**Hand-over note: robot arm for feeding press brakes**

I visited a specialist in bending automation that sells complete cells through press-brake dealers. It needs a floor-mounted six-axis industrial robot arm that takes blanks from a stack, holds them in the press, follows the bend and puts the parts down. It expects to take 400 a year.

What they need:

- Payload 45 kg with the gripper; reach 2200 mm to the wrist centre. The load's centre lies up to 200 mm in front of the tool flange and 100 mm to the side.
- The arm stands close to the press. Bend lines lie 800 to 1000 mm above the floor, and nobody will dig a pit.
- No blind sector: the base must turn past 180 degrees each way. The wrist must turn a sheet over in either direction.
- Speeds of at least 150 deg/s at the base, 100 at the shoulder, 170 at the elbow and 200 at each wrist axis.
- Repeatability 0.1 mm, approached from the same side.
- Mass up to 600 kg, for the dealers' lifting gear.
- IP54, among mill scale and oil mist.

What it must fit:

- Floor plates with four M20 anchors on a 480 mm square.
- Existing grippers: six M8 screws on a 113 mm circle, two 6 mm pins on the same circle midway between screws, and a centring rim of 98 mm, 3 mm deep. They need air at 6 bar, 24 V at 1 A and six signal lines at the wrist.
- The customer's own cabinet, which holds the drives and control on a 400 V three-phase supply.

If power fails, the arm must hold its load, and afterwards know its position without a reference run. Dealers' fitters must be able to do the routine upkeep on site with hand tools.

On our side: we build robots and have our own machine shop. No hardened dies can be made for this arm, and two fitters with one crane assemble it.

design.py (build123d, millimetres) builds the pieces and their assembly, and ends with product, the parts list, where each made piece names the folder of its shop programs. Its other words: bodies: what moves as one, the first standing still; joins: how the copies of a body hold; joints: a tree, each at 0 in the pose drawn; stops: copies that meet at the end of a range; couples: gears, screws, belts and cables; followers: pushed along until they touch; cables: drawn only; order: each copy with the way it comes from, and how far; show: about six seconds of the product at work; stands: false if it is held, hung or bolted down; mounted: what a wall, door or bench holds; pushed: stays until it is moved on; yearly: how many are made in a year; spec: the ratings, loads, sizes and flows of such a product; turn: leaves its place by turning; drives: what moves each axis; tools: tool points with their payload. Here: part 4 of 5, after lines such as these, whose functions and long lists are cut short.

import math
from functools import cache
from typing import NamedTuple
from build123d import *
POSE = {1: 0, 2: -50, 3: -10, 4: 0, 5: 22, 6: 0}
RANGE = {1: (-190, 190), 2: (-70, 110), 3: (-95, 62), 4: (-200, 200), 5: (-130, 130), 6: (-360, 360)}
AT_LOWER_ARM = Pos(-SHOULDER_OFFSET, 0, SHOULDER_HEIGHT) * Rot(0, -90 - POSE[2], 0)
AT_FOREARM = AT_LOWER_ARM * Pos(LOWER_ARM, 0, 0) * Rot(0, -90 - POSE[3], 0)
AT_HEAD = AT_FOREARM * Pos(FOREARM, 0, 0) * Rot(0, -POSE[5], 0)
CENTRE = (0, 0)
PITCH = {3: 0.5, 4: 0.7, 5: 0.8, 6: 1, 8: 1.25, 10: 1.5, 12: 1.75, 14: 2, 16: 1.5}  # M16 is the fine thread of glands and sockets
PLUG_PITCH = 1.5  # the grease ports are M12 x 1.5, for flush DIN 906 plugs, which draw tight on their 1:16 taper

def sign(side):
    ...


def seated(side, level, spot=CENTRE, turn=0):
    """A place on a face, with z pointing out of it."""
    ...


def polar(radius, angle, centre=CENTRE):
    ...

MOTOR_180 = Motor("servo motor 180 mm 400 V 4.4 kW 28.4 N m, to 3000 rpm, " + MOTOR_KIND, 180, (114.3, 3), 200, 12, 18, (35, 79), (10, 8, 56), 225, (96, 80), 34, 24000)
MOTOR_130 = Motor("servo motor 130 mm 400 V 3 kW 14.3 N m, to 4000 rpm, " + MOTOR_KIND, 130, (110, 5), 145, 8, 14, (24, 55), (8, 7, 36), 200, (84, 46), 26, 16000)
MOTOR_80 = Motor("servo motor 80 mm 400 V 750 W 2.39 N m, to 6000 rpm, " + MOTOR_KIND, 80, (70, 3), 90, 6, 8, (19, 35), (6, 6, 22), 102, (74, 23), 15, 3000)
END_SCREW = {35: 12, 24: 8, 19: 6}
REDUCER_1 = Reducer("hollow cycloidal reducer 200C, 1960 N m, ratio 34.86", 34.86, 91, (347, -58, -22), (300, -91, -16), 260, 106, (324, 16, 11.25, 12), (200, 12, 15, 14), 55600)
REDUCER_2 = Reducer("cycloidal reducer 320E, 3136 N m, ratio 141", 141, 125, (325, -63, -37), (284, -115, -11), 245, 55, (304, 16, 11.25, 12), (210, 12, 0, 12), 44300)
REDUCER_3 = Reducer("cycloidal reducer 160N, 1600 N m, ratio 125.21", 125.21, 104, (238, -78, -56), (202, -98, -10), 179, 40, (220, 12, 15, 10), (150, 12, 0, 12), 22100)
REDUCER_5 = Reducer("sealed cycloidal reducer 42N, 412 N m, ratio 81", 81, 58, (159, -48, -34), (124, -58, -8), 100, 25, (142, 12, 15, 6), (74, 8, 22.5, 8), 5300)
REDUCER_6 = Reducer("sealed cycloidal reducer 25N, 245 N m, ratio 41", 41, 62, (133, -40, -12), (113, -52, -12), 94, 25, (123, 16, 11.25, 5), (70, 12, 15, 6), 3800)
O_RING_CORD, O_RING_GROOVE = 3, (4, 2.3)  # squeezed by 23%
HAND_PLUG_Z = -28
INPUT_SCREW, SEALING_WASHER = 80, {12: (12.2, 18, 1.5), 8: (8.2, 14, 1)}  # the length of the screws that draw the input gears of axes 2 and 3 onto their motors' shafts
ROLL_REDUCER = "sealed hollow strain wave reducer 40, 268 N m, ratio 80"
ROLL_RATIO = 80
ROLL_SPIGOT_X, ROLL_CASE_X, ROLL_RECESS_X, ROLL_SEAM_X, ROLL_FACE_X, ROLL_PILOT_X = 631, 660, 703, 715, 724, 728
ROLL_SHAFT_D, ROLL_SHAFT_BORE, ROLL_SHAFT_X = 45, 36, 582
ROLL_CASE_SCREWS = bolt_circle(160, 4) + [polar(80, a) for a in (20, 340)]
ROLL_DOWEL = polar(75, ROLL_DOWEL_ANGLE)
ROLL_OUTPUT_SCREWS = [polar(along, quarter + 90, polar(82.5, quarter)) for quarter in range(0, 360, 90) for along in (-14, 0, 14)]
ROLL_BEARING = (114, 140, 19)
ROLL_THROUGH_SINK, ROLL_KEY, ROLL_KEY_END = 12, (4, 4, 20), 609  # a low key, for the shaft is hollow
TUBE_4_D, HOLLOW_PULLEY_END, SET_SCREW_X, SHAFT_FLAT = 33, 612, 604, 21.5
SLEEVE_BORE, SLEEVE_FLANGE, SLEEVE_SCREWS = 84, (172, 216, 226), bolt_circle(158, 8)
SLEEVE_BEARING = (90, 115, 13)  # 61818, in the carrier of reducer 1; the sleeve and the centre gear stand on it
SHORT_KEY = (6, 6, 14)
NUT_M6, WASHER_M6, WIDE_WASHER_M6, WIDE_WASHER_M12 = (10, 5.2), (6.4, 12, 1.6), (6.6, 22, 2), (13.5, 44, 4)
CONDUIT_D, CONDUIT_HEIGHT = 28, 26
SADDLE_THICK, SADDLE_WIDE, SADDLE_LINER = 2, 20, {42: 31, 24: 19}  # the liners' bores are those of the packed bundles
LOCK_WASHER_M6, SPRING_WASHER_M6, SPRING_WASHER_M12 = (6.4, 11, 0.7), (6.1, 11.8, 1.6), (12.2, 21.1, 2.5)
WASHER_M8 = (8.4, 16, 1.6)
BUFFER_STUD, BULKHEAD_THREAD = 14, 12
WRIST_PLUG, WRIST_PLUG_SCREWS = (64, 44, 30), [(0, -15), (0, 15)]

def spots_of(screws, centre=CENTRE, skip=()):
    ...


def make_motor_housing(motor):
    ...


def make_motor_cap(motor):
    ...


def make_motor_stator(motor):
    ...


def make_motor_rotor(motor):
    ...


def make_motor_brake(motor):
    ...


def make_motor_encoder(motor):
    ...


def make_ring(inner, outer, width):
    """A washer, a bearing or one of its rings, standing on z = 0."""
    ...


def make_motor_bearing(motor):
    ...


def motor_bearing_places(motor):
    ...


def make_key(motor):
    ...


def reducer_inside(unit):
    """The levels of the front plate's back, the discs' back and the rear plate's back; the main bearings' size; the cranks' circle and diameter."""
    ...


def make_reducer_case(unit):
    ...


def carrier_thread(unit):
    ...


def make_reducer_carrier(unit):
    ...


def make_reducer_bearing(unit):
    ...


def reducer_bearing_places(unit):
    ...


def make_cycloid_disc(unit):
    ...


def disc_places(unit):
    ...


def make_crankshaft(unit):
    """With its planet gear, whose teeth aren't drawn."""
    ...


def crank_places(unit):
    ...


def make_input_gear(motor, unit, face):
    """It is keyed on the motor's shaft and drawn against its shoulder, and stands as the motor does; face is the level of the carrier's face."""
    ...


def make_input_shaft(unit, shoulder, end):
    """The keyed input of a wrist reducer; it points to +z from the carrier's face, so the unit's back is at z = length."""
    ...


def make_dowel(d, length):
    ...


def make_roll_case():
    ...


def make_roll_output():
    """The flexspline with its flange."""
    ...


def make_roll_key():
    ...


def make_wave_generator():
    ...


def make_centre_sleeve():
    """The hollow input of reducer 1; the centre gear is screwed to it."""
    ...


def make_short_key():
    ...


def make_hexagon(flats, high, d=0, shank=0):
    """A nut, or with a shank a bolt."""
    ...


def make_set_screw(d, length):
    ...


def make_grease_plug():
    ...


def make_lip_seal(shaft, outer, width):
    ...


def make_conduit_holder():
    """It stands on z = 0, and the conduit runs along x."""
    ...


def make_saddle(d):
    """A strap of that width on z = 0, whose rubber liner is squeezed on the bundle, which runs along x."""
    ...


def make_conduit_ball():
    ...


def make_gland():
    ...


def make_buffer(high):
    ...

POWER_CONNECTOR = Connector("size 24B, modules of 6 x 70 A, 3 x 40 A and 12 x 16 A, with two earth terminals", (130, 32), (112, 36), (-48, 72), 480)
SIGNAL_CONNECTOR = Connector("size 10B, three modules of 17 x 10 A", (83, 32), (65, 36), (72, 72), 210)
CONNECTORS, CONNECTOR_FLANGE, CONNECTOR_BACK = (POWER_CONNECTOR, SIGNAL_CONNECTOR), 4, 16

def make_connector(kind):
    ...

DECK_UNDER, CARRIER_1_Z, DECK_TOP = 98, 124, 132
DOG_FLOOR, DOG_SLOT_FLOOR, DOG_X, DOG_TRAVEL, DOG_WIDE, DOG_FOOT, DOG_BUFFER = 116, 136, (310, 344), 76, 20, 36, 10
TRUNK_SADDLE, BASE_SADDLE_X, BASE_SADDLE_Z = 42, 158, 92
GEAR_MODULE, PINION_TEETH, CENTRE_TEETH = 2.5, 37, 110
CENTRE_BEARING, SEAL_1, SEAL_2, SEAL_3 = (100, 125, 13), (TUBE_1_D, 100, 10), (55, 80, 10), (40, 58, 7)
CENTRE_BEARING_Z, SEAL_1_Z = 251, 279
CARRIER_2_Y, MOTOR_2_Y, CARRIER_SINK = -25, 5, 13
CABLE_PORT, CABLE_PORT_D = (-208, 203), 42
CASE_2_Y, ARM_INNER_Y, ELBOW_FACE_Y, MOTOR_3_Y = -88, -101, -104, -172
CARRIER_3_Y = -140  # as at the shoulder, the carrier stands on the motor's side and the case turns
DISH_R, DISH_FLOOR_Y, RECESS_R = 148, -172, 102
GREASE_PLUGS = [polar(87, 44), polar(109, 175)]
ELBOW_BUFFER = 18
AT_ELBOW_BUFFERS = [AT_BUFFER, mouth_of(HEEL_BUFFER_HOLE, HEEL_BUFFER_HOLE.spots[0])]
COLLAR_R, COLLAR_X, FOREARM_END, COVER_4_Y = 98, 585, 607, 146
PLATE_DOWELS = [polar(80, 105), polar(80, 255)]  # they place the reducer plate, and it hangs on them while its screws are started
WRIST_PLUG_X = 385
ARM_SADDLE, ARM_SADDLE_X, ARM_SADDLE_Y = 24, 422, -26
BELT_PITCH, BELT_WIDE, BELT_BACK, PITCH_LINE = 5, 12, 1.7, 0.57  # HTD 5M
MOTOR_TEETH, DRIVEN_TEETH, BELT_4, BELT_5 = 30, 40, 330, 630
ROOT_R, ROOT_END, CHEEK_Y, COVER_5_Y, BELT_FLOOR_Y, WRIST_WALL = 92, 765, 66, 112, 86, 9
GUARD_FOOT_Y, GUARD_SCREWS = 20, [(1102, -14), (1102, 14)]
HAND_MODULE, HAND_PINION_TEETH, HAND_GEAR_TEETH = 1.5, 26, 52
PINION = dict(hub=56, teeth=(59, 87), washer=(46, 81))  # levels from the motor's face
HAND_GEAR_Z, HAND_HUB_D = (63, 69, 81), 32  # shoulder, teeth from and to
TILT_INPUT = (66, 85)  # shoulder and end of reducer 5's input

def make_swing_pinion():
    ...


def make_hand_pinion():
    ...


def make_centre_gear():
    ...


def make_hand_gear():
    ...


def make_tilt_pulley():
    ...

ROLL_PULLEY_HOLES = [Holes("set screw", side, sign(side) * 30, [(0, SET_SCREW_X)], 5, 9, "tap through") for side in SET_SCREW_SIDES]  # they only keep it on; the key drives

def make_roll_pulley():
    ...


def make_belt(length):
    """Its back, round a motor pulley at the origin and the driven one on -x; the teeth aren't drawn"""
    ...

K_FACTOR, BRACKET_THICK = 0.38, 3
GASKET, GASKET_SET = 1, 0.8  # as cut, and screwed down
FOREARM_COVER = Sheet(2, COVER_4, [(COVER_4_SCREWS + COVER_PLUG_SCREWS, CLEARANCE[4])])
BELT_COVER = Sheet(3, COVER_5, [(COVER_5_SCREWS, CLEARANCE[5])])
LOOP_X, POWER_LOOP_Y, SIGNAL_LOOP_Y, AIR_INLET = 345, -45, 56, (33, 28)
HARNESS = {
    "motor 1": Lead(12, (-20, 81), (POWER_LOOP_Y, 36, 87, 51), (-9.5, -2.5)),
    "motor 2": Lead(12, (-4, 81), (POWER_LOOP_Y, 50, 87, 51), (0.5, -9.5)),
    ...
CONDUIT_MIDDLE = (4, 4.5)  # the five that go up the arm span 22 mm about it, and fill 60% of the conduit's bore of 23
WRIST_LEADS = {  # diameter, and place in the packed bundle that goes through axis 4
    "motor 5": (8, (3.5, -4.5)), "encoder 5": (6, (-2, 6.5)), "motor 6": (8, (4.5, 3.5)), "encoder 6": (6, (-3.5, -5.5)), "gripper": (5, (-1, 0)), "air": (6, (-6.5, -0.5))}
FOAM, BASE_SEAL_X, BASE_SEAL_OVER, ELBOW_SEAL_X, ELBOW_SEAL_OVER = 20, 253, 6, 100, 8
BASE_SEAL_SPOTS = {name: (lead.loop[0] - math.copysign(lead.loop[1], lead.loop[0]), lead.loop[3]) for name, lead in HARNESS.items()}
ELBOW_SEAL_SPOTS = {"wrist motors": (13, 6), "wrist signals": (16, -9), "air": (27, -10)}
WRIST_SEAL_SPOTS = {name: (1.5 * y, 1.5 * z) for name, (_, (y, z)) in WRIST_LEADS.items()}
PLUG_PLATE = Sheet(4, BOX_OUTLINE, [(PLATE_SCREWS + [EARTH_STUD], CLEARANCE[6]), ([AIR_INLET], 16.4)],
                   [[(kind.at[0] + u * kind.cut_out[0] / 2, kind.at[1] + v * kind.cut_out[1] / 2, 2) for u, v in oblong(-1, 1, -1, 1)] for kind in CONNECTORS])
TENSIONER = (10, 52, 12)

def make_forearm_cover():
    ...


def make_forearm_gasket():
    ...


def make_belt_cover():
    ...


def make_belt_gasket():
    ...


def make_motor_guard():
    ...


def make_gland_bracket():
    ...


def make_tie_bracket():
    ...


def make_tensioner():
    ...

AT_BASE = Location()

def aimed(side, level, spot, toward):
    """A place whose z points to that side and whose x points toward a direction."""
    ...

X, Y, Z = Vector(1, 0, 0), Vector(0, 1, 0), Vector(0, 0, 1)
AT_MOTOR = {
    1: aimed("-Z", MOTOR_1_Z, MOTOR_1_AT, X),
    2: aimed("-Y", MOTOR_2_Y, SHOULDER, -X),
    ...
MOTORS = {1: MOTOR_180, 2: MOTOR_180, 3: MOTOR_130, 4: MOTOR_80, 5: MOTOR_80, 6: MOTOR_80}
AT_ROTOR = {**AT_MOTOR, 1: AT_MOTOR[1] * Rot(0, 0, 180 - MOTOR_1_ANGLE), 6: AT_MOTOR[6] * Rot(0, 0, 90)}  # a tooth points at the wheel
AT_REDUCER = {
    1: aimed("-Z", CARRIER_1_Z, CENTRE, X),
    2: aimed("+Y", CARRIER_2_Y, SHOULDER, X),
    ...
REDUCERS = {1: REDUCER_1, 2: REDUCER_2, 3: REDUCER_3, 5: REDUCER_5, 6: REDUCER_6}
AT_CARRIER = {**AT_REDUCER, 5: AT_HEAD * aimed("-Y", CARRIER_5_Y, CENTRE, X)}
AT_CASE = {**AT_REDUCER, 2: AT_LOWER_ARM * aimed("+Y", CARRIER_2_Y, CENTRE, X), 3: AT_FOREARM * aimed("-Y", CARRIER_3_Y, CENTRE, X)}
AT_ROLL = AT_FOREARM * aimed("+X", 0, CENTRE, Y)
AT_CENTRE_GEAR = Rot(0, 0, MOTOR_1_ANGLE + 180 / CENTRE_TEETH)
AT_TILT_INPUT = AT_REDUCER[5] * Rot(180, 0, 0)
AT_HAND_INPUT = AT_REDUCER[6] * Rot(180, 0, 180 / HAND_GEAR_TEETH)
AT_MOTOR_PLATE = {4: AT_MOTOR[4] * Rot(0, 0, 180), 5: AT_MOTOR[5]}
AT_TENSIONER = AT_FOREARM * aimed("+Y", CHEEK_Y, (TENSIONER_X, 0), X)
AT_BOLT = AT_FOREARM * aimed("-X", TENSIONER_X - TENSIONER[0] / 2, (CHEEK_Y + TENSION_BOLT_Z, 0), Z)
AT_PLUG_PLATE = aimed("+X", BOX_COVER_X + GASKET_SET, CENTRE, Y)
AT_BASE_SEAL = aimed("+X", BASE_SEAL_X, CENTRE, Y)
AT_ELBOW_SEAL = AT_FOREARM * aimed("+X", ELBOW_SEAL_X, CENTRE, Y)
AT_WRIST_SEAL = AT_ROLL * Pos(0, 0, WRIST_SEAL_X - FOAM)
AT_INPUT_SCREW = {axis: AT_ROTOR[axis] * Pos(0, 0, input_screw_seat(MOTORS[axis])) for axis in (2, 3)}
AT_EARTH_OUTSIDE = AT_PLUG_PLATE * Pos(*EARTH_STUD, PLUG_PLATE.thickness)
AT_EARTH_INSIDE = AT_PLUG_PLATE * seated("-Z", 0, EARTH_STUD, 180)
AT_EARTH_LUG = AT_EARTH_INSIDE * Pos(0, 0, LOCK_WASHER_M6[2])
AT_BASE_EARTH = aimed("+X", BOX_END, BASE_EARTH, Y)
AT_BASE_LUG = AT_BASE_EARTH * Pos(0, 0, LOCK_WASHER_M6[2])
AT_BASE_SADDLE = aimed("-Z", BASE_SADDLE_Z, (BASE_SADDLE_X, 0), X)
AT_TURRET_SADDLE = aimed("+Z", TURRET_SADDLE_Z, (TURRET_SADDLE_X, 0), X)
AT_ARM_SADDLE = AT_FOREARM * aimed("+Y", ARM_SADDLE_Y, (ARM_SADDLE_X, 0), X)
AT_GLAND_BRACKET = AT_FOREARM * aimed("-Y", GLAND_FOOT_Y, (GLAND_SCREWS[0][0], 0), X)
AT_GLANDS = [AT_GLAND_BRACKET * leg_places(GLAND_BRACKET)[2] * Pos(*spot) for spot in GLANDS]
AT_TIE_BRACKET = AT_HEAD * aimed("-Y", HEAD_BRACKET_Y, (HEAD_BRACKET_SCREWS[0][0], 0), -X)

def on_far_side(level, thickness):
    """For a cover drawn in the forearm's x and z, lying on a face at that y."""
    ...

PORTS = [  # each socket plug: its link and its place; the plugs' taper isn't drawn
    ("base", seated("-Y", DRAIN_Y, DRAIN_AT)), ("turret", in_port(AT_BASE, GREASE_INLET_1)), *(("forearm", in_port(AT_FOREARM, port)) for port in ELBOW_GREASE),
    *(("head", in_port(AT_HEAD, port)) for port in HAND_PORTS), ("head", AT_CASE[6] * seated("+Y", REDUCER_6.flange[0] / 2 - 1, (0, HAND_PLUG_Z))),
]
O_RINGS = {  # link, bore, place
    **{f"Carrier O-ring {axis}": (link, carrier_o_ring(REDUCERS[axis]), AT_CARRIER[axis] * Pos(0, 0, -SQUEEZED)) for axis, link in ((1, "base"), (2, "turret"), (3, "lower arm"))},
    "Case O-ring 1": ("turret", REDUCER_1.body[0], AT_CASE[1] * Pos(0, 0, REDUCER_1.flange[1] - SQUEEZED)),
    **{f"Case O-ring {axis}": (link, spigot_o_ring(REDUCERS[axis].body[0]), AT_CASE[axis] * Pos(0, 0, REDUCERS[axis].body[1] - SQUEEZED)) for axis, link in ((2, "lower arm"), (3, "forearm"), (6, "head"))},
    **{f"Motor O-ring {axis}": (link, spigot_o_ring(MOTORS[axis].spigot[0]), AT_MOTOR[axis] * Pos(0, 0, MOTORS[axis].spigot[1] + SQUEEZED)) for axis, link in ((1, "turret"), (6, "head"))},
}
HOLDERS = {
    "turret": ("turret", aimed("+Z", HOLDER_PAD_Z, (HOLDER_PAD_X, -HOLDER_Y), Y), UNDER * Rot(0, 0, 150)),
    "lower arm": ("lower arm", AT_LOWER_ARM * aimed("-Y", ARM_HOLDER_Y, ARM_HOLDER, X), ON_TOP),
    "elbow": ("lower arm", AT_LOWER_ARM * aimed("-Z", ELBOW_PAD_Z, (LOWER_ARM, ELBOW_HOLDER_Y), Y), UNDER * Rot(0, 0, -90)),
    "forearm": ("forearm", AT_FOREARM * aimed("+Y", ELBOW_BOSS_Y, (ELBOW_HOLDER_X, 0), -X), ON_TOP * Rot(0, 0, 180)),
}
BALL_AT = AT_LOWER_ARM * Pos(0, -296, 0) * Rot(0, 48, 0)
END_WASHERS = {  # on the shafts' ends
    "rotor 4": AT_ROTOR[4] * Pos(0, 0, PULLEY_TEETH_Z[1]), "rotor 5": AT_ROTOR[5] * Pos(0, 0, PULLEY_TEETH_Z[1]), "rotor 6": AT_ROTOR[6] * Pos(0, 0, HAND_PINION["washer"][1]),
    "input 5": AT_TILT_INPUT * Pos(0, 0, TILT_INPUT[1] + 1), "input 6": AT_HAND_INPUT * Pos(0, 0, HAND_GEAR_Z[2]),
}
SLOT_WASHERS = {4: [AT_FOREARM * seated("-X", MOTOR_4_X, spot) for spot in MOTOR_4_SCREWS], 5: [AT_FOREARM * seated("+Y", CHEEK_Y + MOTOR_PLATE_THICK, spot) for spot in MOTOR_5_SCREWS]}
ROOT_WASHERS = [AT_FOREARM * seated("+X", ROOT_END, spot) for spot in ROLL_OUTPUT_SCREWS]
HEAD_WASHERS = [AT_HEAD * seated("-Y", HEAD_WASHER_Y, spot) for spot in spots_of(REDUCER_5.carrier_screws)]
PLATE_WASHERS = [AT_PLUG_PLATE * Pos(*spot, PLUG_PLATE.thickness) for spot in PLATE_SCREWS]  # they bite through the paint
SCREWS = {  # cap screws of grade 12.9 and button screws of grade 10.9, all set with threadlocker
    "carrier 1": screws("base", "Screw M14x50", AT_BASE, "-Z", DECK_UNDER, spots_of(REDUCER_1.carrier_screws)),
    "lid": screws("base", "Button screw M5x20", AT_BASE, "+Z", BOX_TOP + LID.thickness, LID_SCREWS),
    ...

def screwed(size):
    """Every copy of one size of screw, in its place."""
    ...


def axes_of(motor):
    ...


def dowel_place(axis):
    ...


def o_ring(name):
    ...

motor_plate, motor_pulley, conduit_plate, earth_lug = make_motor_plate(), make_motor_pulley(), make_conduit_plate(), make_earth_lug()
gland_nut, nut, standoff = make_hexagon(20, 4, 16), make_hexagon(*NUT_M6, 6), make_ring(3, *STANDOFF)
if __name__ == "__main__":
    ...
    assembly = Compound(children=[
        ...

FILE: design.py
        AT_PLUG_PLATE * Pos(*POWER_CONNECTOR.at, PLUG_PLATE.thickness) * make_connector(POWER_CONNECTOR),  # Base connector-1
        AT_PLUG_PLATE * Pos(*SIGNAL_CONNECTOR.at, PLUG_PLATE.thickness) * make_connector(SIGNAL_CONNECTOR),  # Signal connector-1
        *[place * make_ring(*LOCK_WASHER_M6) for place in (AT_EARTH_INSIDE, *PLATE_WASHERS, AT_BASE_EARTH)],  # Lock washer M6
        *[place * earth_lug for place in (AT_EARTH_LUG, AT_BASE_LUG)],  # Earth lug
        AT_EARTH_OUTSIDE * nut,  # Nut M6-1
        *[place * make_ring(*SPRING_WASHER_M6) for place in (*(end * Pos(0, 0, WIDE_WASHER_M6[2]) for end in END_WASHERS.values()), AT_EARTH_OUTSIDE * Pos(0, 0, NUT_M6[1] + WASHER_M6[2]))],  # Spring washer M6
        *[place * make_saddle(TRUNK_SADDLE) for place in (AT_BASE_SADDLE, AT_TURRET_SADDLE)],  # Saddle clamp 42
        AT_ARM_SADDLE * make_saddle(ARM_SADDLE),  # Saddle clamp 24-1
        AT_CENTRE_GEAR * make_centre_gear(),  # Centre gear-1
        AT_ROTOR[1] * make_swing_pinion(),  # Swing pinion-1
        AT_ROTOR[1] * Pos(0, 0, PINION["washer"][1]) * make_ring(*WIDE_WASHER_M12),  # Wide washer M12-1
        AT_ROTOR[1] * Pos(0, 0, PINION["washer"][1] + WIDE_WASHER_M12[2]) * make_ring(*SPRING_WASHER_M12),  # Spring washer M12-1
        AT_ROTOR[6] * make_hand_pinion(),  # Hand pinion-1
        AT_HAND_INPUT * make_hand_gear(),  # Hand gear-1
        *[AT_MOTOR_PLATE[axis] * motor_plate for axis in (4, 5)],  # Motor plate
        *[AT_ROTOR[axis] * motor_pulley for axis in (4, 5)],  # Motor pulley
        AT_ROLL * make_roll_pulley(),  # Roll pulley-1
        AT_TILT_INPUT * make_tilt_pulley(),  # Tilt pulley-1
        AT_MOTOR[4] * make_belt(BELT_4),  # Roll belt-1
        AT_MOTOR[5] * Rot(0, 0, 180) * make_belt(BELT_5),  # Tilt belt-1
        AT_TENSIONER * make_tensioner(),  # Tensioner-1
        AT_BOLT * make_hexagon(10, 4, 6, 30),  # Tension bolt-1
        AT_BOLT * Pos(0, 0, -TENSIONER[0] - NUT_M6[1]) * nut,  # Nut M6-2
        AT_EARTH_OUTSIDE * Pos(0, 0, NUT_M6[1] + WASHER_M6[2] + SPRING_WASHER_M6[2]) * nut,  # Nut M6-3
        on_far_side(COVER_4_Y, GASKET) * make_forearm_gasket(),  # Forearm gasket-1
        on_far_side(COVER_4_Y + GASKET_SET, FOREARM_COVER.thickness) * make_forearm_cover(),  # Forearm cover-1
        on_far_side(COVER_5_Y, GASKET) * make_belt_gasket(),  # Belt gasket-1
        on_far_side(COVER_5_Y + GASKET_SET, BELT_COVER.thickness) * make_belt_cover(),  # Belt cover-1
        AT_FOREARM * aimed("-Y", GUARD_FOOT_Y, (GUARD_SCREWS[0][0], 0), -X) * make_motor_guard(),  # Motor guard-1
        AT_GLAND_BRACKET * make_gland_bracket(),  # Gland bracket-1
        *[place * Pos(0, 0, BRACKET_THICK) * make_gland() for place in AT_GLANDS],  # Gland
        *[place * Pos(0, 0, -4) * gland_nut for place in (*AT_GLANDS, AT_PLUG_PLATE * Pos(*AIR_INLET))],  # Gland nut
        AT_TIE_BRACKET * make_tie_bracket(),  # Tie bracket-1
        *[plate * conduit_plate for _, plate, _ in HOLDERS.values()],  # Conduit plate
        *[plate * holder * make_conduit_holder() for _, plate, holder in HOLDERS.values()],  # Conduit holder
        BALL_AT * make_conduit_ball(),  # Conduit ball-1
        *[AT_LOWER_ARM * place * make_buffer(ELBOW_BUFFER) for place in AT_ELBOW_BUFFERS],  # Elbow buffer
        *[AT_LOWER_ARM * seated("-Y", DISH_FLOOR_Y + 1, spot) * make_grease_plug() for spot in GREASE_PLUGS],  # Grease plug
        *[place * make_set_screw(12, 10) for _, place in PORTS],  # Socket plug
        *[AT_MOTOR[axis] * make_motor_housing(MOTOR_180) for axis in axes_of(MOTOR_180)],  # Motor 180 housing
        *[AT_MOTOR[axis] * make_motor_cap(MOTOR_180) for axis in axes_of(MOTOR_180)],  # Motor 180 cap
        *[AT_MOTOR[axis] * make_motor_stator(MOTOR_180) for axis in axes_of(MOTOR_180)],  # Motor 180 stator
        *[AT_MOTOR[axis] * make_motor_brake(MOTOR_180) for axis in axes_of(MOTOR_180)],  # Motor 180 brake
        *[AT_MOTOR[axis] * make_motor_encoder(MOTOR_180) for axis in axes_of(MOTOR_180)],  # Motor 180 encoder
        *[AT_MOTOR[axis] * place * make_motor_bearing(MOTOR_180) for axis in axes_of(MOTOR_180) for place in motor_bearing_places(MOTOR_180)],  # Motor 180 bearing
        *[AT_ROTOR[axis] * make_motor_rotor(MOTOR_180) for axis in axes_of(MOTOR_180)],  # Motor 180 rotor
        *[AT_ROTOR[axis] * make_key(MOTOR_180) for axis in axes_of(MOTOR_180)],  # Key 10x8x56
        *[AT_MOTOR[axis] * make_motor_housing(MOTOR_130) for axis in axes_of(MOTOR_130)],  # Motor 130 housing
        *[AT_MOTOR[axis] * make_motor_cap(MOTOR_130) for axis in axes_of(MOTOR_130)],  # Motor 130 cap
        *[AT_MOTOR[axis] * make_motor_stator(MOTOR_130) for axis in axes_of(MOTOR_130)],  # Motor 130 stator
        *[AT_MOTOR[axis] * make_motor_brake(MOTOR_130) for axis in axes_of(MOTOR_130)],  # Motor 130 brake
        *[AT_MOTOR[axis] * make_motor_encoder(MOTOR_130) for axis in axes_of(MOTOR_130)],  # Motor 130 encoder
        *[AT_MOTOR[axis] * place * make_motor_bearing(MOTOR_130) for axis in axes_of(MOTOR_130) for place in motor_bearing_places(MOTOR_130)],  # Motor 130 bearing
        *[AT_ROTOR[axis] * make_motor_rotor(MOTOR_130) for axis in axes_of(MOTOR_130)],  # Motor 130 rotor
        *[AT_ROTOR[axis] * make_key(MOTOR_130) for axis in axes_of(MOTOR_130)],  # Key 8x7x36
        *[AT_MOTOR[axis] * make_motor_housing(MOTOR_80) for axis in axes_of(MOTOR_80)],  # Motor 80 housing
        *[AT_MOTOR[axis] * make_motor_cap(MOTOR_80) for axis in axes_of(MOTOR_80)],  # Motor 80 cap
        *[AT_MOTOR[axis] * make_motor_stator(MOTOR_80) for axis in axes_of(MOTOR_80)],  # Motor 80 stator
        *[AT_MOTOR[axis] * make_motor_brake(MOTOR_80) for axis in axes_of(MOTOR_80)],  # Motor 80 brake
        *[AT_MOTOR[axis] * make_motor_encoder(MOTOR_80) for axis in axes_of(MOTOR_80)],  # Motor 80 encoder
        *[AT_MOTOR[axis] * place * make_motor_bearing(MOTOR_80) for axis in axes_of(MOTOR_80) for place in motor_bearing_places(MOTOR_80)],  # Motor 80 bearing
        *[AT_ROTOR[axis] * make_motor_rotor(MOTOR_80) for axis in axes_of(MOTOR_80)],  # Motor 80 rotor
        *[AT_ROTOR[axis] * make_key(MOTOR_80) for axis in axes_of(MOTOR_80)],  # Key 6x6x22
        AT_CASE[1] * make_reducer_case(REDUCER_1),  # Reducer 1 case-1
        AT_CARRIER[1] * make_reducer_carrier(REDUCER_1),  # Reducer 1 carrier-1
        *[AT_CASE[1] * place * make_reducer_bearing(REDUCER_1) for place in reducer_bearing_places(REDUCER_1)],  # Reducer 1 bearing
        *[AT_CARRIER[1] * place * make_cycloid_disc(REDUCER_1) for place in disc_places(REDUCER_1)],  # Reducer 1 disc
        *[AT_CARRIER[1] * place * make_crankshaft(REDUCER_1) for place in crank_places(REDUCER_1)],  # Reducer 1 crankshaft
        AT_CASE[2] * make_reducer_case(REDUCER_2),  # Reducer 2 case-1
        AT_CARRIER[2] * make_reducer_carrier(REDUCER_2),  # Reducer 2 carrier-1
        *[AT_CASE[2] * place * make_reducer_bearing(REDUCER_2) for place in reducer_bearing_places(REDUCER_2)],  # Reducer 2 bearing
        *[AT_CARRIER[2] * place * make_cycloid_disc(REDUCER_2) for place in disc_places(REDUCER_2)],  # Reducer 2 disc
        *[AT_CARRIER[2] * place * make_crankshaft(REDUCER_2) for place in crank_places(REDUCER_2)],  # Reducer 2 crankshaft
        AT_CASE[3] * make_reducer_case(REDUCER_3),  # Reducer 3 case-1
        AT_CARRIER[3] * make_reducer_carrier(REDUCER_3),  # Reducer 3 carrier-1
        *[AT_CASE[3] * place * make_reducer_bearing(REDUCER_3) for place in reducer_bearing_places(REDUCER_3)],  # Reducer 3 bearing
        *[AT_CARRIER[3] * place * make_cycloid_disc(REDUCER_3) for place in disc_places(REDUCER_3)],  # Reducer 3 disc
        *[AT_CARRIER[3] * place * make_crankshaft(REDUCER_3) for place in crank_places(REDUCER_3)],  # Reducer 3 crankshaft
        AT_CASE[5] * make_reducer_case(REDUCER_5),  # Reducer 5 case-1
        AT_CARRIER[5] * make_reducer_carrier(REDUCER_5),  # Reducer 5 carrier-1
        *[AT_CASE[5] * place * make_reducer_bearing(REDUCER_5) for place in reducer_bearing_places(REDUCER_5)],  # Reducer 5 bearing
        *[AT_CARRIER[5] * place * make_cycloid_disc(REDUCER_5) for place in disc_places(REDUCER_5)],  # Reducer 5 disc
        *[AT_CARRIER[5] * place * make_crankshaft(REDUCER_5) for place in crank_places(REDUCER_5)],  # Reducer 5 crankshaft
        AT_CASE[6] * make_reducer_case(REDUCER_6),  # Reducer 6 case-1
        AT_CARRIER[6] * make_reducer_carrier(REDUCER_6),  # Reducer 6 carrier-1
        *[AT_CASE[6] * place * make_reducer_bearing(REDUCER_6) for place in reducer_bearing_places(REDUCER_6)],  # Reducer 6 bearing
        *[AT_CARRIER[6] * place * make_cycloid_disc(REDUCER_6) for place in disc_places(REDUCER_6)],  # Reducer 6 disc
        *[AT_CARRIER[6] * place * make_crankshaft(REDUCER_6) for place in crank_places(REDUCER_6)],  # Reducer 6 crankshaft
        AT_CENTRE_GEAR * make_centre_sleeve(),  # Reducer 1 input-1
        AT_CARRIER[1] * Pos(0, 0, reducer_inside(REDUCER_1)[0]) * make_ring(*SLEEVE_BEARING),  # Reducer 1 input bearing-1
        AT_ROTOR[2] * make_input_gear(MOTOR_180, REDUCER_2, MOTOR_2_Y - CARRIER_2_Y),  # Reducer 2 input-1
        AT_ROTOR[3] * make_input_gear(MOTOR_130, REDUCER_3, CARRIER_3_Y - MOTOR_3_Y),  # Reducer 3 input-1
        AT_INPUT_SCREW[2] * make_ring(*SEALING_WASHER[12]),  # Sealing washer M12-1
        AT_INPUT_SCREW[3] * make_ring(*SEALING_WASHER[8]),  # Sealing washer M8-1

        AT_TILT_INPUT * make_input_shaft(REDUCER_5, *TILT_INPUT),  # Reducer 5 input-1
        AT_HAND_INPUT * make_input_shaft(REDUCER_6, HAND_GEAR_Z[0], HAND_GEAR_Z[2] - 1),  # Reducer 6 input-1
        AT_ROLL * make_roll_case(),  # Reducer 4 case-1
        AT_ROLL * make_roll_output(),  # Reducer 4 flexspline-1
        AT_ROLL * make_wave_generator(),  # Reducer 4 wave generator-1
        AT_ROLL * Pos(0, 0, ROLL_RECESS_X - 20) * make_ring(*ROLL_BEARING),  # Reducer 4 bearing-1
        AT_ROLL * make_roll_key(),  # Key 4x4x20-1
        *[place * make_short_key() for place in (AT_TILT_INPUT * Pos(0, 0, TILT_INPUT[1]), AT_HAND_INPUT * Pos(0, 0, HAND_GEAR_Z[2] - 1))],  # Key 6x6x14
        Pos(0, 0, CENTRE_BEARING_Z) * make_ring(CENTRE_BEARING[0], 110, CENTRE_BEARING[2]),  # Centre bearing inner ring-1
        Pos(0, 0, CENTRE_BEARING_Z) * make_ring(110.2, *CENTRE_BEARING[1:]),  # Centre bearing outer ring-1
        Pos(0, 0, SEAL_1_Z) * Rot(180, 0, 0) * make_lip_seal(*SEAL_1),  # Lip seal 80-1
        AT_MOTOR[2] * Pos(0, 0, 6) * make_lip_seal(*SEAL_2),  # Lip seal 55-1
        AT_MOTOR[3] * Pos(0, 0, 6) * make_lip_seal(*SEAL_3),  # Lip seal 40-1
        o_ring("Carrier O-ring 1"),  # Carrier O-ring 1-1
        o_ring("Carrier O-ring 2"),  # Carrier O-ring 2-1
        o_ring("Carrier O-ring 3"),  # Carrier O-ring 3-1
        o_ring("Case O-ring 1"),  # Case O-ring 1-1
        o_ring("Case O-ring 2"),  # Case O-ring 2-1
        o_ring("Case O-ring 3"),  # Case O-ring 3-1
        o_ring("Case O-ring 6"),  # Case O-ring 6-1
        o_ring("Motor O-ring 1"),  # Motor O-ring 1-1
        o_ring("Motor O-ring 6"),  # Motor O-ring 6-1
        *[place * make_dowel(10, 20) for place in (*map(dowel_place, (1, 2, 3)), *(AT_ROLL * Pos(*spot, FOREARM_END - 10) for spot in PLATE_DOWELS))],  # Dowel 10x20
        *[place * make_dowel(6, 12) for place in (AT_ROLL * Pos(*ROLL_DOWEL, ROLL_FACE_X - 6), dowel_place(5))],  # Dowel 6x12
        dowel_place(6) * make_dowel(6, 16),  # Dowel 6x16-1
        *[AT_ROLL * seated(hole.side, sign(hole.side) * (SHAFT_FLAT + 8), hole.spots[0]) * make_set_screw(5, 8) for hole in ROLL_PULLEY_HOLES],  # Set screw M5x8
        *[place * make_ring(*WIDE_WASHER_M6) for place in END_WASHERS.values()],  # Wide washer M6
        *[place * make_ring(*WASHER_M6) for place in (*SLOT_WASHERS[4], *SLOT_WASHERS[5], AT_EARTH_OUTSIDE * Pos(0, 0, NUT_M6[1]))],  # Washer M6
        *[place * make_ring(*WASHER_M6) for place in ROOT_WASHERS],  # Hard washer M6
        *[place * make_ring(*WASHER_M8) for place in HEAD_WASHERS],  # Hard washer M8
        *screwed("Screw M4x8"),  # Screw M4x8
        *screwed("Screw M5x10"),  # Screw M5x10
        *screwed("Screw M5x20"),  # Screw M5x20
        *screwed("Screw M5x35"),  # Screw M5x35
        *screwed("Screw M6x16"),  # Screw M6x16
        *screwed("Screw M6x20"),  # Screw M6x20
        *screwed("Screw M6x25"),  # Screw M6x25
        *screwed("Screw M6x30"),  # Screw M6x30
        *screwed("Screw M6x40"),  # Screw M6x40
        *screwed("Screw M6x55"),  # Screw M6x55
        *screwed("Screw M8x25"),  # Screw M8x25
        *screwed("Screw M8x40"),  # Screw M8x40
        *screwed("Screw M8x80"),  # Screw M8x80
        *screwed("Screw M8x100"),  # Screw M8x100
        *screwed("Screw M10x30"),  # Screw M10x30
        *screwed("Screw M10x45"),  # Screw M10x45
        *screwed("Screw M12x30"),  # Screw M12x30
        *screwed("Screw M12x35"),  # Screw M12x35
        *screwed("Screw M12x40"),  # Screw M12x40
        *screwed("Screw M12x45"),  # Screw M12x45
        *screwed("Screw M12x55"),  # Screw M12x55
        *screwed("Screw M12x80"),  # Screw M12x80
        *screwed("Screw M14x50"),  # Screw M14x50
        *screwed("Button screw M3x6"),  # Button screw M3x6
        *screwed("Button screw M4x8"),  # Button screw M4x8
        *screwed("Button screw M5x20"),  # Button screw M5x20
        *screwed("Button screw M6x12"),  # Button screw M6x12
    ])

# ---------------------------------------------------------------- the pieces
WHITE, BLACK, GREY, BRIGHT, DARK_STEEL = "white paint", "black paint", "grey paint", "steel", "blackened steel"
GEAR_STEEL, MILD_STEEL, STRONG_STEEL, ALUMINIUM = "case-hardening steel 16MnCr5", "mild steel S235", "structural steel S355", "aluminium 6061-T6"
MADE = {  # the three links of A356 are heat-treated to T6, and yield at 165 MPa or more
    "Base": ("ductile iron", BLACK), "Turret": ("ductile iron", WHITE), "Lower arm": ("ductile iron", WHITE), "Forearm": ("aluminium A356", WHITE),
    "Reducer plate": ("ductile iron", WHITE), "Wrist body": ("aluminium A356", WHITE), "Wrist head": ("aluminium A356", WHITE), "Connector box": ("aluminium A356", BLACK),
    "Flange spacer": ("steel C45", "nickel"), "Tool flange": ("steel C45", DARK_STEEL), "Base cable tube": ("steel C45", BRIGHT), "Roll cable tube": (ALUMINIUM, "aluminium"),
    "Centre gear": (GEAR_STEEL, BRIGHT), "Swing pinion": (GEAR_STEEL, BRIGHT), "Hand pinion": (GEAR_STEEL, BRIGHT), "Hand gear": (GEAR_STEEL, BRIGHT),
    "Motor pulley": (ALUMINIUM, "aluminium"), "Roll pulley": (ALUMINIUM, "aluminium"), "Tilt pulley": (ALUMINIUM, "aluminium"),
    "Motor plate": (MILD_STEEL, DARK_STEEL), "Tensioner": (MILD_STEEL, DARK_STEEL), "Stop dog": ("steel C45", DARK_STEEL), "Stop plate": (STRONG_STEEL, WHITE),
    "Lid": (MILD_STEEL, BLACK), "Plug plate": (MILD_STEEL, BLACK), "Forearm cover": ("aluminium 5052-H32", BLACK), "Belt cover": ("aluminium 5052-H32", BLACK),
    "Forearm gasket": ("rubber NBR", "black rubber"), "Belt gasket": ("rubber NBR", "black rubber"), "Conduit plate": (MILD_STEEL, "zinc steel"),
    "Motor guard": (STRONG_STEEL, BLACK), "Gland bracket": (STRONG_STEEL, BLACK), "Tie bracket": (STRONG_STEEL, BLACK), "Battery board": ("FR4", "green"),
    "Box gasket": ("rubber NBR", "black rubber"), "Base seal": ("foam", "black rubber"), "Elbow seal": ("foam", "black rubber"), "Zero pointer": (STRONG_STEEL, "zinc steel"),
    "Wrist seal": ("foam", "black rubber"),
}
MOTOR_SHARES = {"housing": 0.27, "cap": 0.02, "stator": 0.35, "rotor": 0.2, "brake": 0.12, "encoder": 0.01, "bearing": 0.015}  # of the unit's mass, for each copy
REDUCER_SHARES = {"case": 0.35, "carrier": 0.36, "bearing": 0, "disc": 0, "crankshaft": 0, "input": 0}  # 0: as its steel weighs
REDUCER_CASE_FINISH = {1: BRIGHT, 2: GREY, 3: GREY, 5: WHITE, 6: WHITE}


def threads(d, start, end, spots=(CENTRE,), male=False, fine=0):
    return [{"male": male, "d": d, "pitch": fine or PITCH[d], "from": [*spot, start], "to": [*spot, end]} for spot in spots]


def bought(name, material, finish, grams, tapped_holes=None):
    return {"bought": name, "material": material, "finish": finish, **({"grams": round(grams, 1)} if grams else {}), **({"threads": tapped_holes} if tapped_holes else {})}


def shaft_thread(d, end):
    return threads(END_SCREW[d], end, end - 2.5 * END_SCREW[d])


def motor_pieces(motor):
    looks = {"housing": ("aluminium", BLACK), "cap": ("aluminium", BLACK), "stator": ("steel", "copper"), "encoder": ("aluminium", "green plastic")}
    return {f"Motor {motor.size} {part}": bought(motor.name, *looks.get(part, ("steel", BRIGHT)), share * motor.grams, shaft_thread(*motor.shaft) if part == "rotor" else None)
            for part, share in MOTOR_SHARES.items()}


def reducer_pieces(axis):
    unit = REDUCERS[axis]
    tapped_holes = {"carrier": threads(unit.carrier_screws[3], 0, -carrier_thread(unit), spots_of(unit.carrier_screws))}
    if axis == 1:
        tapped_holes.update(input=threads(6, SLEEVE_FLANGE[2], SLEEVE_FLANGE[1], SLEEVE_SCREWS))
    if axis > 4:
        tapped_holes.update(input=shaft_thread(MOTOR_80.shaft[0], TILT_INPUT[1] if axis == 5 else HAND_GEAR_Z[2] - 1))
    if axis == 6:
        rim = unit.flange[0] / 2
        tapped_holes.update(case=[{"male": False, "d": 12, "pitch": PLUG_PITCH, "from": [0, rim, HAND_PLUG_Z], "to": [0, rim - 14, HAND_PLUG_Z]}])
    return {f"Reducer {axis} {part}": bought(unit.name, "steel", REDUCER_CASE_FINISH[axis] if part == "case" else BRIGHT, share * unit.grams, tapped_holes.get(part))
            for part, share in REDUCER_SHARES.items()}


PIECES = {
    **{name: {"folder": name.lower().replace(" ", "_"), "material": material, "finish": finish} for name, (material, finish) in MADE.items()},
    **motor_pieces(MOTOR_180), **motor_pieces(MOTOR_130), **motor_pieces(MOTOR_80),
    **{name: piece for axis in REDUCERS for name, piece in reducer_pieces(axis).items()},
    "Reducer 1 input bearing": bought(REDUCER_1.name, "steel", BRIGHT, 280),
    "Reducer 4 case": bought(ROLL_REDUCER, "steel", WHITE, 4200, threads(6, ROLL_CASE_X, ROLL_CASE_X + 15, ROLL_CASE_SCREWS)),
    "Reducer 4 flexspline": bought(ROLL_REDUCER, "steel", DARK_STEEL, 2300, threads(6, ROLL_FACE_X, ROLL_FACE_X - 14, ROLL_OUTPUT_SCREWS)),
    "Reducer 4 wave generator": bought(ROLL_REDUCER, "steel", BRIGHT, 1700),
    "Reducer 4 bearing": bought(ROLL_REDUCER, "steel", BRIGHT, 600),
    "Centre bearing inner ring": bought("ball bearing 61820, 100 x 125 x 13", "steel", BRIGHT, 130),
    "Centre bearing outer ring": bought("ball bearing 61820, 100 x 125 x 13", "steel", BRIGHT, 180),
    **{f"Lip seal {seal[0]}": bought("radial shaft seal DIN 3760 {} x {} x {} NBR".format(*seal), "rubber NBR", "black rubber", seal[1] / 3) for seal in (SEAL_1, SEAL_2, SEAL_3)},
    **{name: {"bought": f"ORING {bore}x{O_RING_CORD}"} for name, (_, bore, _) in O_RINGS.items()},
    "Roll belt": bought(f"timing belt HTD {BELT_4}-5M-{BELT_WIDE}", "rubber CR", "black rubber", 16),
    "Tilt belt": bought(f"timing belt HTD {BELT_5}-5M-{BELT_WIDE}", "rubber CR", "black rubber", 28),
    **{"Key {}x{}x{}".format(*key): bought("parallel key DIN 6885 A {} x {} x {}".format(*key), "steel", BRIGHT, math.prod(key) * 0.0075) for key in (MOTOR_180.key, MOTOR_130.key, MOTOR_80.key, SHORT_KEY, ROLL_KEY)},
    "Dowel 10x20": {"bought": "ISO2338 10x20 h8"}, "Dowel 6x12": {"bought": "ISO2338 6x12 h8"}, "Dowel 6x16": {"bought": "ISO2338 6x16 h8"}, "Set screw M5x8": {"bought": "ISO4026 M5x8"},
    "Tension bolt": {"bought": "ISO4017 M6x30"}, "Nut M6": {"bought": "ISO4032 M6"}, "Washer M6": {"bought": "ISO7089 M6"}, "Standoff": {"bought": "STANDOFF M3x10"},
    "Wide washer M6": bought("washer DIN 440 6.6 x 22 x 2", "steel", "zinc steel", 5), "Wide washer M12": bought("washer DIN 440 13.5 x 44 x 4", "steel", "zinc steel", 43),
    "Lock washer M6": bought("serrated lock washer DIN 6798 A 6.4", "steel", "zinc steel", 0.4), "Spring washer M6": bought("spring washer DIN 127 B 6", "steel", "zinc steel", 0.8),
    "Spring washer M12": bought("spring washer DIN 127 B 12", "steel", "zinc steel", 4), "Circlip": {**bought("circlip DIN 471 33 x 1.2", "spring steel", DARK_STEEL, 3.7), "flexible": True},
    "Hard washer M6": bought("hardened washer ISO 7089 6.4 x 12 x 1.6, 300 HV", "steel", WHITE, 1), "Hard washer M8": bought("hardened washer ISO 7089 8.4 x 16 x 1.6, 300 HV", "steel", DARK_STEEL, 1.8),
    **{f"Sealing washer M{d}": bought("copper washer DIN 7603 A {} x {} x {}".format(d, *size[1:]), "copper", "copper", d / 7) for d, size in SEALING_WASHER.items()},
    "Earth lug": bought("ring terminal DIN 46234 M6, 6 mm2", "copper", "steel", 2),
    **{f"Saddle clamp {d}": bought(f"saddle clamp {d} mm, two holes, with rubber liner for {SADDLE_LINER[d]} mm of cable", "steel", "zinc steel", d) for d in (TRUNK_SADDLE, ARM_SADDLE)},
    "Gland": {"bought": "GLAND M16", "finish": "black plastic"},
    "Gland nut": bought("lock nut M16 x 1.5", "PA6", "black plastic", 2, threads(16, 0, 4)),
    "Grease plug": bought("screw plug M12 with sealing ring", "steel", DARK_STEEL, 14, threads(12, 0, -10, male=True)),
    "Socket plug": bought("socket screw plug DIN 906 M12 x 1.5, taper thread, with thread sealant", "steel", DARK_STEEL, 7, threads(12, 0, -10, male=True, fine=PLUG_PITCH)),
    **{name: bought(f"polyurethane buffer 30 x {high} with M8 stud", "TPU", "black rubber", 10 + 0.7 * high, threads(8, 0, -BUFFER_STUD, male=True))
       for name, high in (("Elbow buffer", ELBOW_BUFFER), ("Dog buffer", DOG_BUFFER))},
    "Conduit holder": bought("conduit holder for 28 mm corrugated tube, hinged", "aluminium", "aluminium", 60, threads(6, 0, 9)),
    "Conduit ball": bought("wear ball for 28 mm corrugated tube", "PA6", "black plastic", 45),
    **{name: bought(f"heavy-duty bulkhead connector {kind.name}, keyed, with gasket", "aluminium", BLACK, kind.grams) for name, kind in zip(("Base connector", "Signal connector"), CONNECTORS)},
    "Wrist plug": bought("modular connector, mated pair, 18 x 16 A and 36 x 5 A, keyed", "PA6", "black plastic", 110, threads(4, 0, -8, WRIST_PLUG_SCREWS)),
    "Air bulkhead": bought("push-in bulkhead union for 6 mm hose, M16 x 1.5, with O-ring", "brass", "nickel", 30, threads(16, 0, -BULKHEAD_THREAD, male=True)),
    "Gripper socket": bought("M12 flange socket, 8 poles, 2 A, M16 x 1.5, with O-ring", "brass", "nickel", 25, threads(16, 0, -BULKHEAD_THREAD, male=True)),
    **{size: {"bought": size.replace("Button screw", "ISO7380").replace("Screw", "ISO4762")} for size in sorted({group.size for group in SCREWS.values()})},
}
for thin in ("guard", "cover 4", "cover 5"):  # on sheet a screw stretches too little to stay tight, so these sizes are bought with the adhesive on their threads
    PIECES[SCREWS[thin].size]["bought"] += " precoated with thread lock"
PIECES[SCREWS["root"].size]["finish"] = WHITE  # painted with the wrist
PIECES[SCREWS["flange"].size]["finish"] = PIECES[SCREWS["guard"].size]["finish"] = "zinc steel"


def one(*pieces):
    return [f"{piece}-1" for piece in pieces]


def copies(piece, *numbers):
    return [f"{piece}-{n}" for n in numbers]


def screw_copies(name):
    groups = list(SCREWS.values())[:list(SCREWS).index(name) + 1]
    last = sum(len(group.places) for group in groups if group.size == SCREWS[name].size)
    return copies(SCREWS[name].size, *range(last - len(SCREWS[name].places) + 1, last + 1))


def motor_parts(axis, *parts):
    motor = MOTORS[axis]
    n = axes_of(motor).index(axis) + 1
    names = {"key": copies("Key {}x{}x{}".format(*motor.key), n), "bearing": copies(f"Motor {motor.size} bearing", 2 * n - 1, 2 * n)}
    return [copy for part in parts for copy in names.get(part, copies(f"Motor {motor.size} {part}", n))]


def reducer_parts(axis, *parts):
    counts = {"bearing": (1, 2), "disc": (1, 2), "crankshaft": (1, 2, 3)}
    return [copy for part in parts for copy in copies(f"Reducer {axis} {part}", *counts.get(part, (1,)))]


def holder_parts(name):
    n = list(HOLDERS).index(name) + 1
    return copies("Conduit plate", n) + copies("Conduit holder", n)


def end_washers(link):
    return [f"{washer} M6-{list(END_WASHERS).index(link) + 1}" for washer in ("Wide washer", "Spring washer")]


DOWELS = {  # each with the part that holds it
    **{f"Dowel 10x20-{axis}": f"Reducer {axis} carrier-1" for axis in (1, 2, 3)}, "Dowel 10x20-4": "Forearm-1", "Dowel 10x20-5": "Forearm-1",
    "Dowel 6x12-1": "Reducer 4 flexspline-1", "Dowel 6x12-2": "Reducer 5 carrier-1", "Dowel 6x16-1": "Reducer 6 carrier-1",
}
ROOT_WASHER_COPIES, HEAD_WASHER_COPIES = (copies(piece, *range(1, len(places) + 1)) for piece, places in (("Hard washer M6", ROOT_WASHERS), ("Hard washer M8", HEAD_WASHERS)))
STATOR_SIDE = "housing", "cap", "stator", "brake", "encoder", "bearing"
CASE_SIDE, CARRIER_SIDE = ("case", "bearing"), ("carrier", "disc", "crankshaft")
BODIES = {
    "base": one("Base", "Base cable tube", "Lid", "Connector box", "Box gasket", "Plug plate", "Battery board", "Nut M6", "Dowel 10x20", "Base seal", "Saddle clamp 42")
    + one("Base connector", "Signal connector", "Air bulkhead", "Reducer 1 input bearing") + ["Washer M6-9", "Spring washer M6-6", "Nut M6-3", "Gland nut-3"]
    + copies("Lock washer M6", 1, 2, 3, 4, 5, 6) + copies("Standoff", 1, 2, 3, 4) + copies("Earth lug", 1, 2) + reducer_parts(1, *CARRIER_SIDE),
    "dog": one("Stop dog") + copies("Dog buffer", 1, 2),
    "turret": one("Turret", "Stop plate", "Centre bearing outer ring", "Lip seal 80", "Lip seal 55") + ["Dowel 10x20-2", "Saddle clamp 42-2"] + holder_parts("turret")
    + reducer_parts(1, *CASE_SIDE) + reducer_parts(2, *CARRIER_SIDE) + motor_parts(1, *STATOR_SIDE) + motor_parts(2, *STATOR_SIDE),
    "centre gear": one("Centre gear", "Reducer 1 input", "Centre bearing inner ring"),
    "rotor 1": motor_parts(1, "rotor", "key") + one("Swing pinion", "Wide washer M12", "Spring washer M12"),
    "rotor 2": motor_parts(2, "rotor", "key") + one("Reducer 2 input", "Sealing washer M12"),
    "lower arm": one("Lower arm", "Lip seal 40", "Conduit ball") + copies("Elbow buffer", 1, 2) + copies("Grease plug", 1, 2) + holder_parts("lower arm") + holder_parts("elbow")
    + ["Dowel 10x20-3"] + reducer_parts(2, *CASE_SIDE) + reducer_parts(3, *CARRIER_SIDE) + motor_parts(3, *STATOR_SIDE),
    "rotor 3": motor_parts(3, "rotor", "key") + one("Reducer 3 input", "Sealing washer M8"),
    "forearm": one("Forearm", "Reducer plate", "Reducer 4 case", "Reducer 4 bearing", "Motor plate", "Roll belt", "Forearm gasket", "Forearm cover", "Elbow seal", "Zero pointer", "Saddle clamp 24")
    + one("Wrist plug") + copies("Dowel 10x20", 4, 5) + copies("Washer M6", 1, 2, 3, 4) + holder_parts("forearm") + reducer_parts(3, *CASE_SIDE) + motor_parts(4, *STATOR_SIDE),
    "rotor 4": motor_parts(4, "rotor", "key") + one("Motor pulley") + end_washers("rotor 4"),
    "input 4": one("Reducer 4 wave generator", "Roll pulley", "Key 4x4x20") + copies("Set screw M5x8", 1, 2),
    "wrist": one("Wrist body", "Reducer 4 flexspline", "Roll cable tube", "Circlip", "Dowel 6x12", "Tilt belt", "Tensioner", "Tension bolt", "Belt gasket", "Belt cover", "Motor guard", "Gland bracket")
    + one("Wrist seal", "Gripper socket") + ["Air bulkhead-2"] + ROOT_WASHER_COPIES
    + ["Motor plate-2", "Nut M6-2"] + copies("Washer M6", 5, 6, 7, 8) + copies("Gland", 1, 2) + copies("Gland nut", 1, 2) + reducer_parts(5, *CASE_SIDE) + motor_parts(5, *STATOR_SIDE),
    "rotor 5": motor_parts(5, "rotor", "key") + ["Motor pulley-2"] + end_washers("rotor 5"),
    "input 5": one("Reducer 5 input", "Tilt pulley", "Key 6x6x14") + end_washers("input 5"),
    "head": one("Wrist head", "Tie bracket") + ["Dowel 6x12-2"] + HEAD_WASHER_COPIES + reducer_parts(5, *CARRIER_SIDE) + reducer_parts(6, *CASE_SIDE) + motor_parts(6, *STATOR_SIDE),
    "rotor 6": motor_parts(6, "rotor", "key") + one("Hand pinion") + end_washers("rotor 6"),
    "input 6": one("Reducer 6 input", "Hand gear") + ["Key 6x6x14-2"] + end_washers("input 6"),
    "flange": one("Flange spacer", "Tool flange", "Dowel 6x16") + reducer_parts(6, *CARRIER_SIDE),
}
for group_name, screw_group in SCREWS.items():
    BODIES[screw_group.link] += screw_copies(group_name)
for seal_name, (seal_link, _, _) in O_RINGS.items():
    BODIES[seal_link] += one(seal_name)
for port_number, (port_link, _) in enumerate(PORTS, 1):
    BODIES[port_link] += copies("Socket plug", port_number)


# ---------------------------------------------------------------- joints and drives
def spot_on(frame, *at):
    return [round(v, 3) for v in (frame * Pos(*at)).position]


def way_on(frame, *way):
    return [round(v, 6) for v in ((frame * Pos(*way)).position - frame.position).normalized()]


def hinge(name, on, moves, frame, way=(0, 0, 1), axis=None):
    limits = {"range": [end - POSE[axis] for end in RANGE[axis]]} if axis else {}
    return {"name": name, "type": "hinge", "on": on, "moves": moves, "at": spot_on(frame, 0, 0, 0), "axis": way_on(frame, *way), **limits}


def reducer_couple(follows, drive, ratio, axis, output):
    return {"follows": follows, "drive": drive, "ratio": ratio, "between": reducer_parts(axis, "wave generator" if axis == 4 else "input", output), "unit": True}


AXES = {1: "swing", 2: "shoulder", 3: "elbow", 4: "roll", 5: "tilt", 6: "turn"}
PITCHING = (0, -1, 0)
JOINTS = [
    hinge("swing", "base", "turret", AT_BASE * Pos(0, 0, CARRIER_1_Z), axis=1),
    hinge("shoulder", "turret", "lower arm", AT_LOWER_ARM, PITCHING, 2),
    hinge("elbow", "lower arm", "forearm", AT_FOREARM, PITCHING, 3),
    hinge("roll", "forearm", "wrist", AT_ROLL * Pos(0, 0, ROLL_FACE_X), axis=4),
    hinge("tilt", "wrist", "head", AT_HEAD, PITCHING, 5),
    hinge("turn", "head", "flange", AT_REDUCER[6], axis=6),
    *(hinge(f"rotor {axis}", link, f"rotor {axis}", AT_MOTOR[axis]) for axis, link in zip(MOTORS, ("turret", "turret", "lower arm", "forearm", "wrist", "head"))),
    hinge("centre gear", "turret", "centre gear", AT_BASE * Pos(0, 0, CENTRE_BEARING_Z)),
    hinge("input 4", "forearm", "input 4", AT_ROLL * Pos(0, 0, ROLL_SPIGOT_X)),
    hinge("input 5", "wrist", "input 5", AT_TILT_INPUT),
    hinge("input 6", "head", "input 6", AT_REDUCER[6]),
    {"name": "dog", "type": "slide", "on": "base", "moves": "dog", "at": [sum(DOG_X) / 2, 0, DOG_FLOOR], "axis": [0, 1, 0], "range": [-DOG_TRAVEL, DOG_TRAVEL]},
]
SWING_STAGE, HAND_STAGE = CENTRE_TEETH / PINION_TEETH, HAND_GEAR_TEETH / HAND_PINION_TEETH
COUPLES = [
    reducer_couple("centre gear", "swing", -REDUCER_1.ratio, 1, "carrier"),
    {"follows": "rotor 1", "drive": "centre gear", "ratio": SWING_STAGE, "between": one("Swing pinion", "Centre gear")},  # the motor's shaft points down
    reducer_couple("rotor 2", "shoulder", 1 - REDUCER_2.ratio, 2, "case"),  # the case turns, so the ratio is one less
    reducer_couple("rotor 3", "elbow", REDUCER_3.ratio - 1, 3, "case"),
    reducer_couple("input 4", "roll", -ROLL_RATIO, 4, "flexspline"),
    {"follows": "rotor 4", "drive": "input 4", "between": one("Motor pulley", "Roll pulley"), "belt": "Roll belt-1"},
    reducer_couple("input 5", "tilt", -REDUCER_5.ratio, 5, "carrier"),
    {"follows": "rotor 5", "drive": "input 5", "between": ["Motor pulley-2", "Tilt pulley-1"], "belt": "Tilt belt-1"},
    reducer_couple("input 6", "turn", REDUCER_6.ratio, 6, "carrier"),
    {"follows": "rotor 6", "drive": "input 6", "ratio": -HAND_STAGE, "between": one("Hand pinion", "Hand gear")},
]
# Rated: the motor's torque through the gearing at 80%, and no more than the reducer bears. Peak: the same for starts and stops.
# The level forearm with 45 kg at 200 mm from the flange asks 1230 N m of the elbow, whose peak the controller holds under the reducer's 4000.
# At full speed the motors run at 2970, 2780, 3910, 5050, 4450 and 4850 rpm.
TORQUES = {1: (1960, 4900), 2: (3136, 7840), 3: (1420, 3060), 4: (200, 590), 5: (205, 610), 6: (156, 410)}


def passing(link, frame, at, way):
    return link, frame * Location(Plane(at, z_dir=way))


def route(places, beside=CENTRE):
    """Points of a cable that runs so far beside the middle of its way: toward +y and downward, where the way leaves the connector box."""
    points, before, sideways = [], Vector(way_on(places[0][1], 0, 0, 1)), Y
    for link, place in places:
        along = Vector(way_on(place, 0, 0, 1))
        before, sideways = along, sideways - (before + along) * (sideways.dot(along) / (1 + before.dot(along)))
        at = place.position + sideways * beside[0] + along.cross(sideways) * beside[1]
        points.append([link, [round(v, 1) for v in at], [round(v, 3) for v in along]])
    return points


def in_holder(name, way=1):
    link, plate, holder = HOLDERS[name]
    return [passing(link, plate * holder, (way * x, 0, CONDUIT_HEIGHT), (way, 0, 0)) for x in (-12, 12)]


def through(link, frame, spot, start, end):
    """Straight along a place's z, as through a seal or a gland."""
    return [passing(link, frame, (*spot, level), (0, 0, end - start)) for level in (start, end)]


THROUGH_BASE = [
    *(passing("base", AT_BASE_SADDLE, (x, 0, TRUNK_SADDLE / 2), (-1, 0, 0)) for x in (10, -10)),
    *(passing("base", AT_BASE, at, way) for at, way in (((58, 0, 62), (-1, 0, 0)), ((-4, 0, 124), (0, 0, 1)), ((5, 0, 275), (0, 0, 1)))),
    passing("turret", AT_BASE, (-58, 0, 338), (-1, 0, 0)),
    *(passing("turret", AT_TURRET_SADDLE, (x, 0, TRUNK_SADDLE / 2), (-1, 0, 0)) for x in (10, -10)),
]
DOWN_THE_TROUGH = [passing("turret", AT_BASE, (-208, 0, 260), (-0.05, 0, -1))]
SHOULDER_CONDUIT = [passing("turret", AT_BASE, at, way) for at, way in (((-211, 64, 204), (0, 1, 0)), ((CABLE_PORT[0], 105, 204), (0, 1, 0)), ((-212, 136, 206), (-0.25, 0.96, 0.12)))]
CONDUIT = [
    passing("turret", AT_BASE, (CABLE_PORT[0], -104, CABLE_PORT[1]), (0.25, -0.94, 0.22)),
    *in_holder("turret"),
    passing("turret", AT_BASE, (-132, -312, 194), (-0.72, -0.6, -0.33)),
    passing("lower arm", AT_BASE, (-292, -340, 240), (-0.76, 0.15, 0.62)),
    *(passing("lower arm", BALL_AT, (0, 0, z), (0, 0, 1)) for z in (-16, 16)),
    *in_holder("lower arm"),
    passing("lower arm", AT_LOWER_ARM, (400, -255, -75), (0.95, 0.12, -0.25)),
    *in_holder("elbow"),
    # The elbow's loop is cut short and lies low over the dish's rim, so that it passes motor 1 when the arm leans back
    passing("lower arm", AT_LOWER_ARM, (730, -82, -172), (0, 0.95, -0.3)),
    passing("lower arm", AT_LOWER_ARM, (665, 95, -175), (-0.7, 0.4, 0.6)),
    passing("forearm", AT_FOREARM, (-41, 50, -18), (0.55, -0.73, 0.4)),
    *in_holder("forearm"),
]
TO_CONDUIT = DOWN_THE_TROUGH + [passing("turret", AT_BASE, (-211, -54, 203), (0, -1, -0.1))]
THROUGH_ROLL = [  # it twists between the saddle and the wrist's seal
    *(passing("forearm", AT_ARM_SADDLE, (x, 0, ARM_SADDLE / 2), (1, 0, 0)) for x in (-10, 10)),
    passing("forearm", AT_FOREARM, (490, -21, 0), (1, 0, 0)),
    *(passing("wrist", AT_FOREARM, (x, 0, 0), (1, 0, 0)) for x in (ROLL_SHAFT_X - 6, ROLL_PILOT_X - 40)),
]
WRIST_CONTACTS = {  # on the wrist plug: along the forearm from its middle, and z
    "wrist motors": (-24, 9), "wrist signals": (-24, -9), "motor 4": (13, 15), "encoder 4": (24, 0),
    "motor 5": (0, -9), "encoder 5": (-10, 13), "motor 6": (0, 7), "encoder 6": (-10, -12), "gripper": (-10, 0),
}


def to_turret(name):
    """From the plug plate, once round its service loop, through the base's seal and axis 1 to the turret's saddle."""
    _, contact, (middle, radius, comes, goes), beside = HARNESS[name]
    way, back = -math.copysign(1, middle), BULKHEAD_THREAD if name == "air" else CONNECTOR_BACK
    loop = [passing("base", AT_BASE, (*polar(radius, way * (90 + turn), (LOOP_X, middle)), comes + (goes - comes) * turn / 360),
                    (*polar(radius, way * (180 + turn)), (goes - comes) / math.tau)) for turn in range(0, 361, 45)]
    start = passing("base", AT_PLUG_PLATE, (*contact, PLUG_PLATE.thickness - back), (0, 0, -1))
    return route([start, *loop, *through("base", AT_BASE_SEAL, BASE_SEAL_SPOTS[name], FOAM, 0)]) + route(THROUGH_BASE, beside)


def up_the_arm(name, conduit=CONDUIT):
    beside = [a - b for a, b in zip(HARNESS[name].beside, CONDUIT_MIDDLE)]
    return to_turret(name) + route(THROUGH_BASE + TO_CONDUIT + conduit, beside)[len(THROUGH_BASE):]


def into_forearm(name):
    return up_the_arm(name) + route(through("forearm", AT_ELBOW_SEAL, ELBOW_SEAL_SPOTS[name], 0, FOAM))

def at_wrist_plug(name, way, y=COVER_4_Y + GASKET_SET - WRIST_PLUG[2]):
    x, z = WRIST_CONTACTS[name]
    return passing("forearm", AT_FOREARM, (WRIST_PLUG_X + x, y, z), (0, way, 0))


def through_roll(name):
    return route(THROUGH_ROLL, WRIST_LEADS[name][1]) + route(through("wrist", AT_WRIST_SEAL, WRIST_SEAL_SPOTS[name], 0, FOAM))


def to_wrist(name):
    return route([at_wrist_plug(name, -1), at_wrist_plug(name, -1, 18)]) + through_roll(name)
